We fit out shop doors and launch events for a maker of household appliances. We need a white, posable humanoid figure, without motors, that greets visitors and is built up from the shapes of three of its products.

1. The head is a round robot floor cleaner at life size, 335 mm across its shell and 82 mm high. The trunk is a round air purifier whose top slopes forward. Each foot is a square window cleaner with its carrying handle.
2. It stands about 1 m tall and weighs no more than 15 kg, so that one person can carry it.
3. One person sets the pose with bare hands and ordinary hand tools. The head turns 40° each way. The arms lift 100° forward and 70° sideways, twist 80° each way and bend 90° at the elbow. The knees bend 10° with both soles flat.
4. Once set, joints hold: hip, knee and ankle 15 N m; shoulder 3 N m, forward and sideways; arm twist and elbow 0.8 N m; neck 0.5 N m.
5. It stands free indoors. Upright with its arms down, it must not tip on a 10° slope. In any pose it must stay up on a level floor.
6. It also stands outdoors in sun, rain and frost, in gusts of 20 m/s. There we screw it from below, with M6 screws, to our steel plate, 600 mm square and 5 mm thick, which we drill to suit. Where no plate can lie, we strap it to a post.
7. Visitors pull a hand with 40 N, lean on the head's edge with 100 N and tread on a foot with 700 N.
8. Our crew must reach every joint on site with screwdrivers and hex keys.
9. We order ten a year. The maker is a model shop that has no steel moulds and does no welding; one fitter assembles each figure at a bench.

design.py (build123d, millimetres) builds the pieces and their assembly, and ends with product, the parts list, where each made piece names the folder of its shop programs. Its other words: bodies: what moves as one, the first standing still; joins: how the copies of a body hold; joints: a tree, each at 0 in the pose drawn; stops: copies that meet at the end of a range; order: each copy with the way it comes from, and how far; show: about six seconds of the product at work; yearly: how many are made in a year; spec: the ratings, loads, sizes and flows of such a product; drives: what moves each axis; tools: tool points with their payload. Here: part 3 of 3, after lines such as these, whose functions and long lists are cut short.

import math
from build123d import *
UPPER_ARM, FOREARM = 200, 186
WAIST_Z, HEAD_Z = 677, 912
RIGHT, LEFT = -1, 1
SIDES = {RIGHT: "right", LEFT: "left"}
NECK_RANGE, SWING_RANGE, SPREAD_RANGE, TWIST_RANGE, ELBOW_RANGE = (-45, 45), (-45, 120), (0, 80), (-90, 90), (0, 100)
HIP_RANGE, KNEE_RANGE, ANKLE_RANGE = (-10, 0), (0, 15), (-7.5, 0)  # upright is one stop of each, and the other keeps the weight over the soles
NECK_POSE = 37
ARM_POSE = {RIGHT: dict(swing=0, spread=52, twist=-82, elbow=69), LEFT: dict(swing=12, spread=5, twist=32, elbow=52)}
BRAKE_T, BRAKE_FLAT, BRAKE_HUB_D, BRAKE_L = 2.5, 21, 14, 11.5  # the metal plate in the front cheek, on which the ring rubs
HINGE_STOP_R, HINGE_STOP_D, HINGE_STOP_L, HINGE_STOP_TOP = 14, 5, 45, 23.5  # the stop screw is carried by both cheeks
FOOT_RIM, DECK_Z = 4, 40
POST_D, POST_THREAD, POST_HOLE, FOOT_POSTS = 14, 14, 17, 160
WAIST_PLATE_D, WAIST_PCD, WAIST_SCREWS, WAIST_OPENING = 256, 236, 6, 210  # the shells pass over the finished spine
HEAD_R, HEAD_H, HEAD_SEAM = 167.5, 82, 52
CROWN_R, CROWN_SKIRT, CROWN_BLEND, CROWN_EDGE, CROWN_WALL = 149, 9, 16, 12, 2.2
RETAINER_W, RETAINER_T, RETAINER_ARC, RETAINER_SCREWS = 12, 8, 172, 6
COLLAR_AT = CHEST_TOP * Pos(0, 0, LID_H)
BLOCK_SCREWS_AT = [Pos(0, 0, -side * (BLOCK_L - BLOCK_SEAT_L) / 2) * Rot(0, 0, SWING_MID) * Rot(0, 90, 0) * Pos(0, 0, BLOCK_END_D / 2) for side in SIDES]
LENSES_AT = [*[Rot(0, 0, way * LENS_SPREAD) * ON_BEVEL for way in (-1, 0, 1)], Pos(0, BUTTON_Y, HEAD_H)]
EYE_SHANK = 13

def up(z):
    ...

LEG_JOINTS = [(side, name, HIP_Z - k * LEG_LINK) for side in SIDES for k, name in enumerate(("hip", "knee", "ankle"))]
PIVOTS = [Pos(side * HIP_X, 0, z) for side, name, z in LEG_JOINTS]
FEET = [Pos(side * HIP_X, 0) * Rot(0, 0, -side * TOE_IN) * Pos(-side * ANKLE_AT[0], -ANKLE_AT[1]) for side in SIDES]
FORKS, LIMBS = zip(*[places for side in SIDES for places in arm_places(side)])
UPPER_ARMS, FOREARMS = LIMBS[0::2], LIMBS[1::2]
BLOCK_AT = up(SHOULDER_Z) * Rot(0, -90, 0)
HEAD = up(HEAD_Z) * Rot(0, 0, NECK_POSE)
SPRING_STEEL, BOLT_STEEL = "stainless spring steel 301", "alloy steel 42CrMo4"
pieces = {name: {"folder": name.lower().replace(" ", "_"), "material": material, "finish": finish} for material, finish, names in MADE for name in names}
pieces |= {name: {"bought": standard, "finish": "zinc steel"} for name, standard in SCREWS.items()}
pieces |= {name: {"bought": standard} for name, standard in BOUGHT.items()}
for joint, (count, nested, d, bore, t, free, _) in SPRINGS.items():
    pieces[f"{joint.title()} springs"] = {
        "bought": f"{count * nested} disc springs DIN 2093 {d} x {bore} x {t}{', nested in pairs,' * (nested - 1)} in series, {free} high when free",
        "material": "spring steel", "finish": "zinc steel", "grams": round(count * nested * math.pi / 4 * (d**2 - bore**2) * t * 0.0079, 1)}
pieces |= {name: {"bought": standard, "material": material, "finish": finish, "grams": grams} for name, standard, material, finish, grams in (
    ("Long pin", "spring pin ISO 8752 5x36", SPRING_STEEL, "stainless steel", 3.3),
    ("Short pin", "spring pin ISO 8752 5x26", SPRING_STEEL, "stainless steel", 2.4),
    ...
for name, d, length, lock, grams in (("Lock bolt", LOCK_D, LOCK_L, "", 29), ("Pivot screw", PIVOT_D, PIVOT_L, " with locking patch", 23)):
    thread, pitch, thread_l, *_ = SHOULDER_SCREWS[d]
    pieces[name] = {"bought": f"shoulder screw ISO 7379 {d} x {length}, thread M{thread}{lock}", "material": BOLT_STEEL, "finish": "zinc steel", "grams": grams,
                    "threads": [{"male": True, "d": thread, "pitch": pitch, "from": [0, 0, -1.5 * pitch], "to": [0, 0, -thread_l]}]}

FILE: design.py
pieces["Stop screw"] = {"bought": "set screw DIN 913 M5x45 with locking patch", "material": BOLT_STEEL, "finish": "zinc steel", "grams": 5.4,
                        "threads": [{"male": True, "d": HINGE_STOP_D, "pitch": 0.8, "from": [0, 0, 0], "to": [0, 0, -HINGE_STOP_L]}]}
pieces["Tether eye"] = {"bought": "eye bolt DIN 580 M6", "material": "stainless steel 304", "finish": "stainless steel", "grams": 45,
                        "threads": [{"male": True, "d": 6, "pitch": 1, "from": [0, 0, 0], "to": [0, 0, -EYE_SHANK]}]}


def named(piece, first, count=1):
    return [f"{piece}-{first + k}" for k in range(count)]


def way_of(place, local=(0, 0, 1)):
    return [round(v, 5) for v in (place * Pos(*local)).position - place.position]


def put(names, way=None, travel=40):
    step = {"put": [names] if isinstance(names, str) else names}
    return step | {"from": list(way), "travel": travel} if way else step


def group(name, *steps):
    return {"group": name, "steps": list(steps)}


def members(steps):
    return [name for step in steps for name in (members(step["steps"]) if "group" in step else step["put"]) if name[0] != "@"]


def hinge(name, on, moves, place, axis, travel, pose, holds_by, stop, **more):
    """Lists a joint whose travel is counted from the upright stance, with its two stops."""
    ends = [angle - pose for angle in travel]
    joints.append({"name": name, "type": "hinge", "on": on, "moves": moves, "at": list(place.position), "axis": way_of(place, axis),
                   "range": ends, "holds_by": holds_by, **more})
    stops.extend({"joint": name, "at": end, "between": stop} for end in ends)


ABOVE, BELOW, FRONT, REAR, ITS_LEFT, ITS_RIGHT = (0, 0, 1), (0, 0, -1), (0, -1, 0), (0, 1, 0), (1, 0, 0), (-1, 0, 0)
bodies, joins, joints, stops = {"trunk": []}, [], [], []
leg_groups, hip_steps, cover_steps, arm_steps = [], {}, [], []

# In the arms and the neck each stack of springs lies under a screw that is tightened home on a metal shoulder, dry, and is kept by a nylon patch. The linings' friction is 0.3.

# ---- Feet and legs. Each joint is a clamp, worked with a hex key through its key cap. The bolt meets no shoulder, so the key takes up wear and tolerance.
# Locked with 8 N m, the springs are set by 1.45 mm and press the lock disc (14.8 mm) with 4600 N: the joint holds 20 N m, and 17 after 0.25 mm of wear.
# One turn back leaves 750 N and 3.3 N m of drag. One person steadies the standing figure and poses it, a pair of joints at a time, and its weight keeps the soles flat.
# Upright, all six joints lie against a stop. At any of the stops, with the arms anywhere, the centre of mass stays 40 mm inside toes and heels.
# 90 N on the foot of a slack leg put 42 N m on the hip's two dowels: 1830 N each, 320 MPa in the dowel, 150 in its hole and 130 in its slot.
# The posts are screwed to the ballast before the housing, which the ballast centres, is glued on them and on the ribs.
# A tread of 700 N on a heel 50 across sinks the deck by 1.5 mm at most, with 24 MPa.
for n, (side, word) in enumerate(SIDES.items()):
    ballast, housing, handle = (f"{word.title()} {piece}-1" for piece in ("ballast", "foot housing", "handle"))
    toe, sole, posts, guards = f"Toe bumper-{n + 1}", f"Sole-{n + 1}", named("Foot post", 4 * n + 1, 4), named("Corner guard", 2 * n + 1, 2)
    long_ribs, cross_ribs = [*named("Long rib", 4 * n + 1, 4), f"Keel rib-{n + 1}"], named("Cross rib", 4 * n + 1, 4)
    lugs, uppers = [f"{lug} lug-{n + 1}" for lug in ("Lower", "Knee", "Ankle")], [f"Frame lug-{n + 1}", *named("Upper lug", 2 * n + 1, 2)]
    links = [f"{word} {link}" for link in ("thigh", "shin", "foot")]
    foot = [group(f"{word} foot shell", put(housing), put(handle, ABOVE), put(named("Long tapping screw", 2 * n + 13, 2), BELOW),
                  put(toe, way_of(FEET[n], FRONT), 70), put(guards, BELOW, 20)),
            group(f"{word} foot ribs", put(long_ribs), put(cross_ribs, ABOVE)),
            group(links[2], put(ballast), put(sole, BELOW), put(posts, ABOVE), put(named("Foot screw", 4 * n + 1, 4), BELOW), put(f"@{word} foot ribs", ABOVE),
                  put(f"@{word} foot shell", ABOVE, 70), put(lugs[2], ABOVE, 80), put(named("Ankle screw", 3 * n + 1, 3), BELOW))]
    bodies[links[2]] = members(foot)
    leg_groups += foot
    bench = [put(f"@{links[2]}")]
    joins += [[sole, ballast, "glue"], [toe, housing, "glue"], *[[p, housing, "glue"] for p in posts + long_ribs + cross_ribs], *[[g, toe, "glue"] for g in guards],
              *[[a, b, "glue"] for a in long_ribs for b in cross_ribs]]
    for k in (2, 1, 0):
        j, upper, above = 3 * n + k + 1, uppers[k], links[k - 1] if k else "trunk"
        lining, front, rear = (f"{piece}-{j}" for piece in ("Lock disc", "Cover front", "Cover rear"))
        dowels, lug_name = named("Leg stop pin", 2 * j - 1, 2), f"{word} {LEG_JOINTS[k][1]} lug"
        dowelled = group(lug_name, put(upper), put(dowels, ITS_RIGHT, 20), put(lining, ITS_RIGHT, 20))  # the dowels are pressed in flush with the lug's back
        bolt = [put(f"Lock nut-{j}", ITS_LEFT, 20), put(f"Leg springs-{j}", ITS_RIGHT, 20), put(f"Lock bolt-{j}", ITS_RIGHT, 40)]
        cover = [put(f"Key cap-{j}", ITS_RIGHT, 20), put(f"Side cap-{j}", ITS_LEFT, 20), put(front, FRONT), put(rear, REAR),
                 put(named("Long tapping screw", 2 * j - 1, 2), REAR)]
        leg_groups.append(dowelled)
        cover_steps += cover
        joins += [*[[dowel, upper, "press"] for dowel in dowels], [front, upper, "clamp"], [rear, upper, "clamp"]]
        if k:
            m = 2 * n + k
            core, cap, ring, sleeve = (f"{piece}-{m}" for piece in ("Leg core", "Leg cap", "Leg ring", "Leg sleeve"))
            top_pin, low_pin = named("Long pin", 2 * m - 1, 2)
            link = group(above, put(core), put(lugs[k - 1], ABOVE), put(cap, BELOW, 140), put(top_pin, REAR, 45), put(ring, BELOW), put(f"@{lug_name}", BELOW),
                         put(low_pin, REAR, 45), put(sleeve, BELOW, 180))
            bodies[above] = members([dowelled, link, *bolt, *cover])
            leg_groups.append(link)
            bench += [put(f"@{above}", ITS_LEFT, 45), *bolt]
            joins += [[lugs[k - 1], core, "glue"], [upper, core, "glue"], [sleeve, cap, "glue"],
                      *[[p, piece, "press"] for p, lug in ((top_pin, lugs[k - 1]), (low_pin, upper)) for piece in (lug, core)]]
        else:
            hip_steps[side] = [put(f"@{lug_name}", BELOW), put(f"Washer M8-{n + 1}", ABOVE), put(f"Frame screw-{n + 1}", ABOVE),
                               group(f"{word} leg", *bench), put(f"@{word} leg", ITS_RIGHT, 45), *bolt]
    for k, travel in enumerate((HIP_RANGE, KNEE_RANGE, ANKLE_RANGE)):
        j = 3 * n + k + 1
        hinge(f"{word} {LEG_JOINTS[k][1]}", links[k - 1] if k else "trunk", links[k], PIVOTS[j - 1], (1, 0, 0), travel, 0,
              [f"Lock disc-{j}", lugs[k]], [f"Leg stop pin-{2 * j - 1}", lugs[k]], lifted=True)

# ---- Arms. A level arm weighs 1.0 N m on its shoulder, and a level forearm 0.15 on its elbow.
# A swivel's springs press its washer (13.7 mm): set by 1.95 mm they give 715 N and 3.4 N m at the shoulder, and by 3.25 mm 250 N and 1.2 N m in the upper arm.
# The thrust washer's PTFE face lies toward the bush, so the springs and the end screw stand still.
# A hinge's springs press the collar, the disc and its ring (20.8 mm) onto the brake plate, which holds the pivot screw, so no cheek has to bend:
# set by 1.65 mm they give 510 N and 3.5 N m at the shoulder, and by 3.5 mm 155 N and 1.05 N m at the elbow.
# After 0.25 mm of wear, creep or cold, the four still hold 3.0, 1.15, 3.05 and 1.0 N m.
for n, (side, word) in enumerate(SIDES.items()):
    pose, outward = ARM_POSE[side], (side, 0, 0)
    boss, stubs, discs = f"Shoulder boss-{n + 1}", [f"Shoulder stub-{n + 1}", f"Twist stub-{n + 1}"], [("Shoulder disc-1", "Left shoulder disc-1")[n], f"Elbow disc-{n + 1}"]
    chain = ["trunk", *[f"{word} {link}" for link in ("shoulder", "upper arm", "elbow", "forearm")]]
    stub_groups = [group(f"{word} {swivel} stub", put(stubs[k]), put(f"Swivel pin-{j}", way_of(FORKS[j - 1], BELOW), 20), put(f"Swivel washer-{j}", way_of(FORKS[j - 1], BELOW)))
                   for k, (swivel, j) in enumerate((("swing", 2 * n + 1), ("twist", 2 * n + 2)))]
    arm_steps += stub_groups
    bench = [put(f"@{word} swing stub"), put(boss, outward, 50)]
    joins.append([boss, stubs[0], "glue"])
    for k, (swivel, bend) in enumerate((("swing", "spread"), ("twist", "elbow"))):
        j = 2 * n + k + 1
        at, limb, middle = FORKS[j - 1], LIMBS[j - 1], discs[k]
        cheeks, pipe = f"{('Shoulder', 'Elbow')[k]} fork-{n + 1}", f"{('Upper arm', 'Forearm')[k]} tube-{n + 1}"
        lining, dowel, ring, brake, stem, stem_pin = (f"{piece}-{j}" for piece in ("Swivel washer", "Swivel pin", "Hinge ring", "Brake plate", "Arm stem", "Short pin"))
        end_screw, top_screw = named("Short tapping screw", 2 * j - 1, 2)
        mouth, behind, down, back = way_of(at, BELOW), way_of(at, REAR), way_of(limb, BELOW), way_of(limb, REAR)
        fork_group = group(chain[2 * k + 1], put(cheeks), put(f"Swivel bush-{j}", mouth, 100),
                           {"put": [brake], "path": [[(BRAKE_L + 1) * v for v in behind], [60 * v for v in mouth]]})
        stack = [put(part, mouth, 80) for part in (f"Thrust washer-{j}", f"{swivel.title()} springs-{n + 1}", f"End washer-{j}", f"End screw-{j}")]
        limb_group = group(chain[2 * k + 2], put(middle), put(ring, way_of(limb, FRONT), 20), put(stem, down), put(stem_pin, back, 40),
                           put(pipe, down), put(top_screw, back), put(f"Claw-{n + 1}" if k else f"@{word} twist stub", down, 80), put(end_screw, back))
        pivot = [put(part, behind, 60) for part in (f"Pivot collar-{j}", f"{bend.title()} springs-{n + 1}", f"Pivot screw-{j}", f"Stop screw-{j}")]
        arm_steps += [fork_group, limb_group]
        bench += [put(f"@{chain[2 * k + 1]}", mouth, 50), *stack, put(f"@{chain[2 * k + 2]}", mouth, 70), *pivot]
        bodies[chain[2 * k + 1]] = members([fork_group, *pivot])
        bodies[chain[2 * k + 2]] = members([limb_group])
        bodies[chain[2 * k]] += members([stub_groups[k], *stack])
        joins += [[brake, cheeks, "glue"], [dowel, stubs[k], "glue"], [ring, middle, "glue"],
                  [stem, middle, "glue"], [stem_pin, stem, "press"], [stem_pin, middle, "press"], [stem, pipe, "glue"]]
        if swivel == "swing":
            joins.append([stubs[1], pipe, "glue"])
        clear_of_trunk = {"twist": {f"{word} spread": 50 - pose["spread"]}, "spread": {f"{word} twist": -pose["twist"]}}
        for name, on, axis, travel, holds_by, stop in (
                (swivel, 2 * k, (0, 0, side), (SWING_RANGE, TWIST_RANGE)[k], [lining, cheeks], [dowel, cheeks]),
                (bend, 2 * k + 1, (0, -1 if k else -side, 0), (SPREAD_RANGE, ELBOW_RANGE)[k], [ring, brake], [f"Stop screw-{j}", middle])):
            after = {"after": clear_of_trunk[name]} if (name, side) in (("twist", LEFT), ("spread", RIGHT)) else {}
            hinge(f"{word} {name}", chain[on], chain[on + 1], at, axis, travel, pose[name], holds_by, stop, **after)
    arm_steps += [group(f"{word} arm", *bench), put(f"@{word} arm", outward, 160), put(f"Arm screw-{n + 1}", way_of(BLOCK_AT * BLOCK_SCREWS_AT[n]))]

# ---- Head. The springs, set by 0.95 mm, press the neck washer (19 mm) with 155 N and hold 1.0 N m.
# 100 N on the head's edge go through a post into an arm of the plate, which bears them with 145 MPa; the skins only hang under it.
# The stop bears two hands of 50 N that turn the head by its rim.
# The posts are screwed to the plate before the crown, which they centre, is glued on them.
HEAD_FRONT = way_of(HEAD, FRONT)

head_steps = [
    group("head hub", put("Head plate-1"), put("Neck hub-1", BELOW), put(named("Long screw M4", 1, 4), ABOVE)),
    group("crown", put("Head cover-1"), put(named("Magnet", 1, 3), BELOW), *[put(f"Lens-{k + 1}", way_of(HEAD * at), 20) for k, at in enumerate(LENSES_AT)]),
    group("bumper", put("Bumper-1"), put(["Window-1", "Bumper retainer-1"], way_of(HEAD, REAR), 180), put(["Bumper strip-1", "Contact-2", "Contact-4"], HEAD_FRONT, 60)),
    group("head", put("Bottom cover-1"), put("Head chassis-1", ABOVE), put("@head hub", ABOVE, 90), put(named("Short screw M4", 11, 4), BELOW), put("@bumper", ABOVE, 60),
          put(named("Short tapping screw", 9, RETAINER_SCREWS), BELOW), put(named("Head post", 1, 4), ABOVE, 60), put(named("Long screw M4", 5, 4), BELOW),
          put("@crown", ABOVE, 60), put("Foam ring-1", BELOW))]
bodies["head"] = [*members(head_steps), "Hatch-1"]
hinge("neck", "trunk", "head", HEAD, (0, 0, 1), NECK_RANGE, NECK_POSE, ["Neck washer-1", "Neck hub-1"], ["Stop pin-1", "Neck hub-1"])
joins += [["Stop pin-1", "Neck journal-1", "glue"], ["Foam ring-1", "Bottom cover-1", "glue"],
          *[[part, "Head cover-1", "glue"] for part in named("Head post", 1, 4) + named("Magnet", 1, 3) + named("Lens", 1, 4)],
          *[[part, "Bumper-1", "glue"] for part in ("Window-1", "Bumper retainer-1", "Bumper strip-1", "Contact-2", "Contact-4")],
          *[["Hatch-1", part, "magnet"] for part in named("Magnet", 1, 3)]]

# ---- Trunk. The spine's five fittings are glued and pinned on the bench; every shell then goes on and comes off with screws alone.
# The three frame screws get their 20 N m last, with the figure on a flat table, its toes 5 apart and its shoulders square.
# Standing free it takes 13 N m to tip it backward, or a gust of 13 m/s. In the open, eight M6 screws hold its ballast plates on the site's base plate:
# one of steel, 600 square and 5 thick, holds 70 N m each way, against 30 in a gust of 20 m/s. The tether eye is for a tight strap round a post that it stands against.
FITTINGS = {"Spine collar-1": "Long pin-9", "Spine collar-2": "Long pin-10", "Shoulder block-1": "Long pin-11", "Spine foot-1": "Short pin-5", "Neck journal-1": "Short pin-6"}
joins += [*[[nut, "Waist plate-1", "press"] for nut in named("Clinch nut M4", 1, WAIST_SCREWS)],
          *[[fitting, "Spine-1", "glue"] for fitting in FITTINGS], *[[p, piece, "press"] for fitting, p in FITTINGS.items() for piece in (fitting, "Spine-1")],
          ["Contact-1", "Pelvis shell-1", "glue"], ["Contact-3", "Pelvis shell-1", "glue"], ["Collar-1", "Neck well-1", "glue"], ["Grille-1", "Chest lid-1", "glue"]]


def pinned(fitting, way, travel):
    return [put(fitting, way, travel), put(FITTINGS[fitting], FRONT, 60)]


order = [
    *leg_groups,
    group("waist", put("Waist plate-1"), put(named("Clinch nut M4", 1, WAIST_SCREWS), BELOW)),
    group("spine", put("Spine-1"), *pinned("Spine foot-1", BELOW, 40), *pinned("Spine collar-1", ABOVE, 240), put("@waist", ABOVE, 220), put(named("Short screw M4", 15, 4), ABOVE),
          *pinned("Shoulder block-1", ABOVE, 140), *pinned("Spine collar-2", ABOVE, 90), *pinned("Neck journal-1", ABOVE, 40),
          put("Stop pin-1", ABOVE), put("Neck washer-1", ABOVE, 60)),
    group("frame", put("Hip plate-1"), put("Pelvis floor-1", BELOW), put(named("Short screw M4", 1, 4), BELOW), put("Tether eye-1", BELOW), put("Tether nut-1", ABOVE),
          put("@spine", ABOVE), put("Washer M8-3", BELOW), put("Frame screw-3", BELOW)),
    put("@frame"), *hip_steps[LEFT], *hip_steps[RIGHT],  # the left leg first, while a straight driver still reaches its hip's bolt
    group("pelvis", put("Pelvis shell-1"), put(["Contact-1", "Contact-3"], FRONT)), put("@pelvis", ABOVE, 390),
    put("Chest shell-1", ABOVE, 260), put(named("Short screw M4", 5, WAIST_SCREWS), ABOVE, 170),
    *arm_steps,
    group("lid", put("Chest lid-1"), put("Neck well-1", ABOVE, 70), put(named("Long tapping screw", 17, 3), way_of(COLLAR_AT, BELOW)),
          put("Grille-1", way_of(COLLAR_AT)), put("Collar-1", way_of(COLLAR_AT))),
    put("@lid", ABOVE, 180), put(named("Short screw M4", 19, 4), ABOVE, 120), put("Neck-1", ABOVE, 130),
    *head_steps, put("@head", ABOVE, 70), *[put(part, ABOVE, 90) for part in ("Thrust washer-5", "Neck springs-1", "End washer-5", "End screw-5", "Hatch-1")],
    *cover_steps,
]


def strike(seconds, neck, right, left, **legs):
    move = {f"{SIDES[side]} {name}": angle - ARM_POSE[side][name] for side, angles in ((RIGHT, right), (LEFT, left)) for name, angle in zip(ARM_POSE[side], angles)}
    return {"move": {"neck": neck - NECK_POSE, **move, **{f"{word} {name}": angle for word in SIDES.values() for name, angle in legs.items()}}, "seconds": seconds}


HOLDING = {"left hip": 15, "left knee": 15, "left ankle": 15, "left swing": 3, "left spread": 3, "left twist": 0.8, "left elbow": 0.8, "neck": 0.5}  # N m that each joint bears, alike on both sides
AS_DRAWN = [tuple(ARM_POSE[side].values()) for side in SIDES]
product = {
    "name": "Posable humanoid display robot",
    "yearly": 10,
    "drives": [],  # every axis is set by hand
    "tools": [{"on": f"Claw-{n + 1}", "at": list((at * up(-FOREARM)).position), "payload_kg": 0} for n, at in enumerate(FOREARMS)],  # it carries nothing
    "pieces": pieces, "bodies": bodies, "joins": joins, "joints": joints, "stops": stops, "order": order,
    "show": [
        strike(1.5, 0, (110, 35, 0, 70), (10, 20, 0, 30)),
        strike(0.7, -20, (110, 35, 40, 70), (10, 20, 0, 30)),
        strike(0.7, 0, (110, 35, -30, 70), (10, 20, 0, 30)),
        strike(1.6, -40, (10, 75, 0, 10), (70, 15, -60, 80), hip=-7.5, knee=15, ankle=-7.5),
        strike(1.5, NECK_POSE, *AS_DRAWN, hip=0, knee=0, ankle=0),
    ],
    "spec": {
        "size": [None, None, 1000],
        "grams": 10200,
        "loads": [*[{"joint": joint, "newton_metres": torque} for joint, torque in HOLDING.items()],
                  {"on": "Head cover-1", "newtons": 100, "way": list(BELOW), "at": [CROWN_R - CROWN_EDGE, 0, HEAD_Z + HEAD_H]},  # a hand that leans on the head's edge
                  {"on": "Left foot housing-1", "newtons": 700, "way": list(BELOW), "at": list((FEET[1] * Pos(0, -FOOT_POSTS / 2, DECK_Z)).position)}],  # a tread on its toes
    },
}
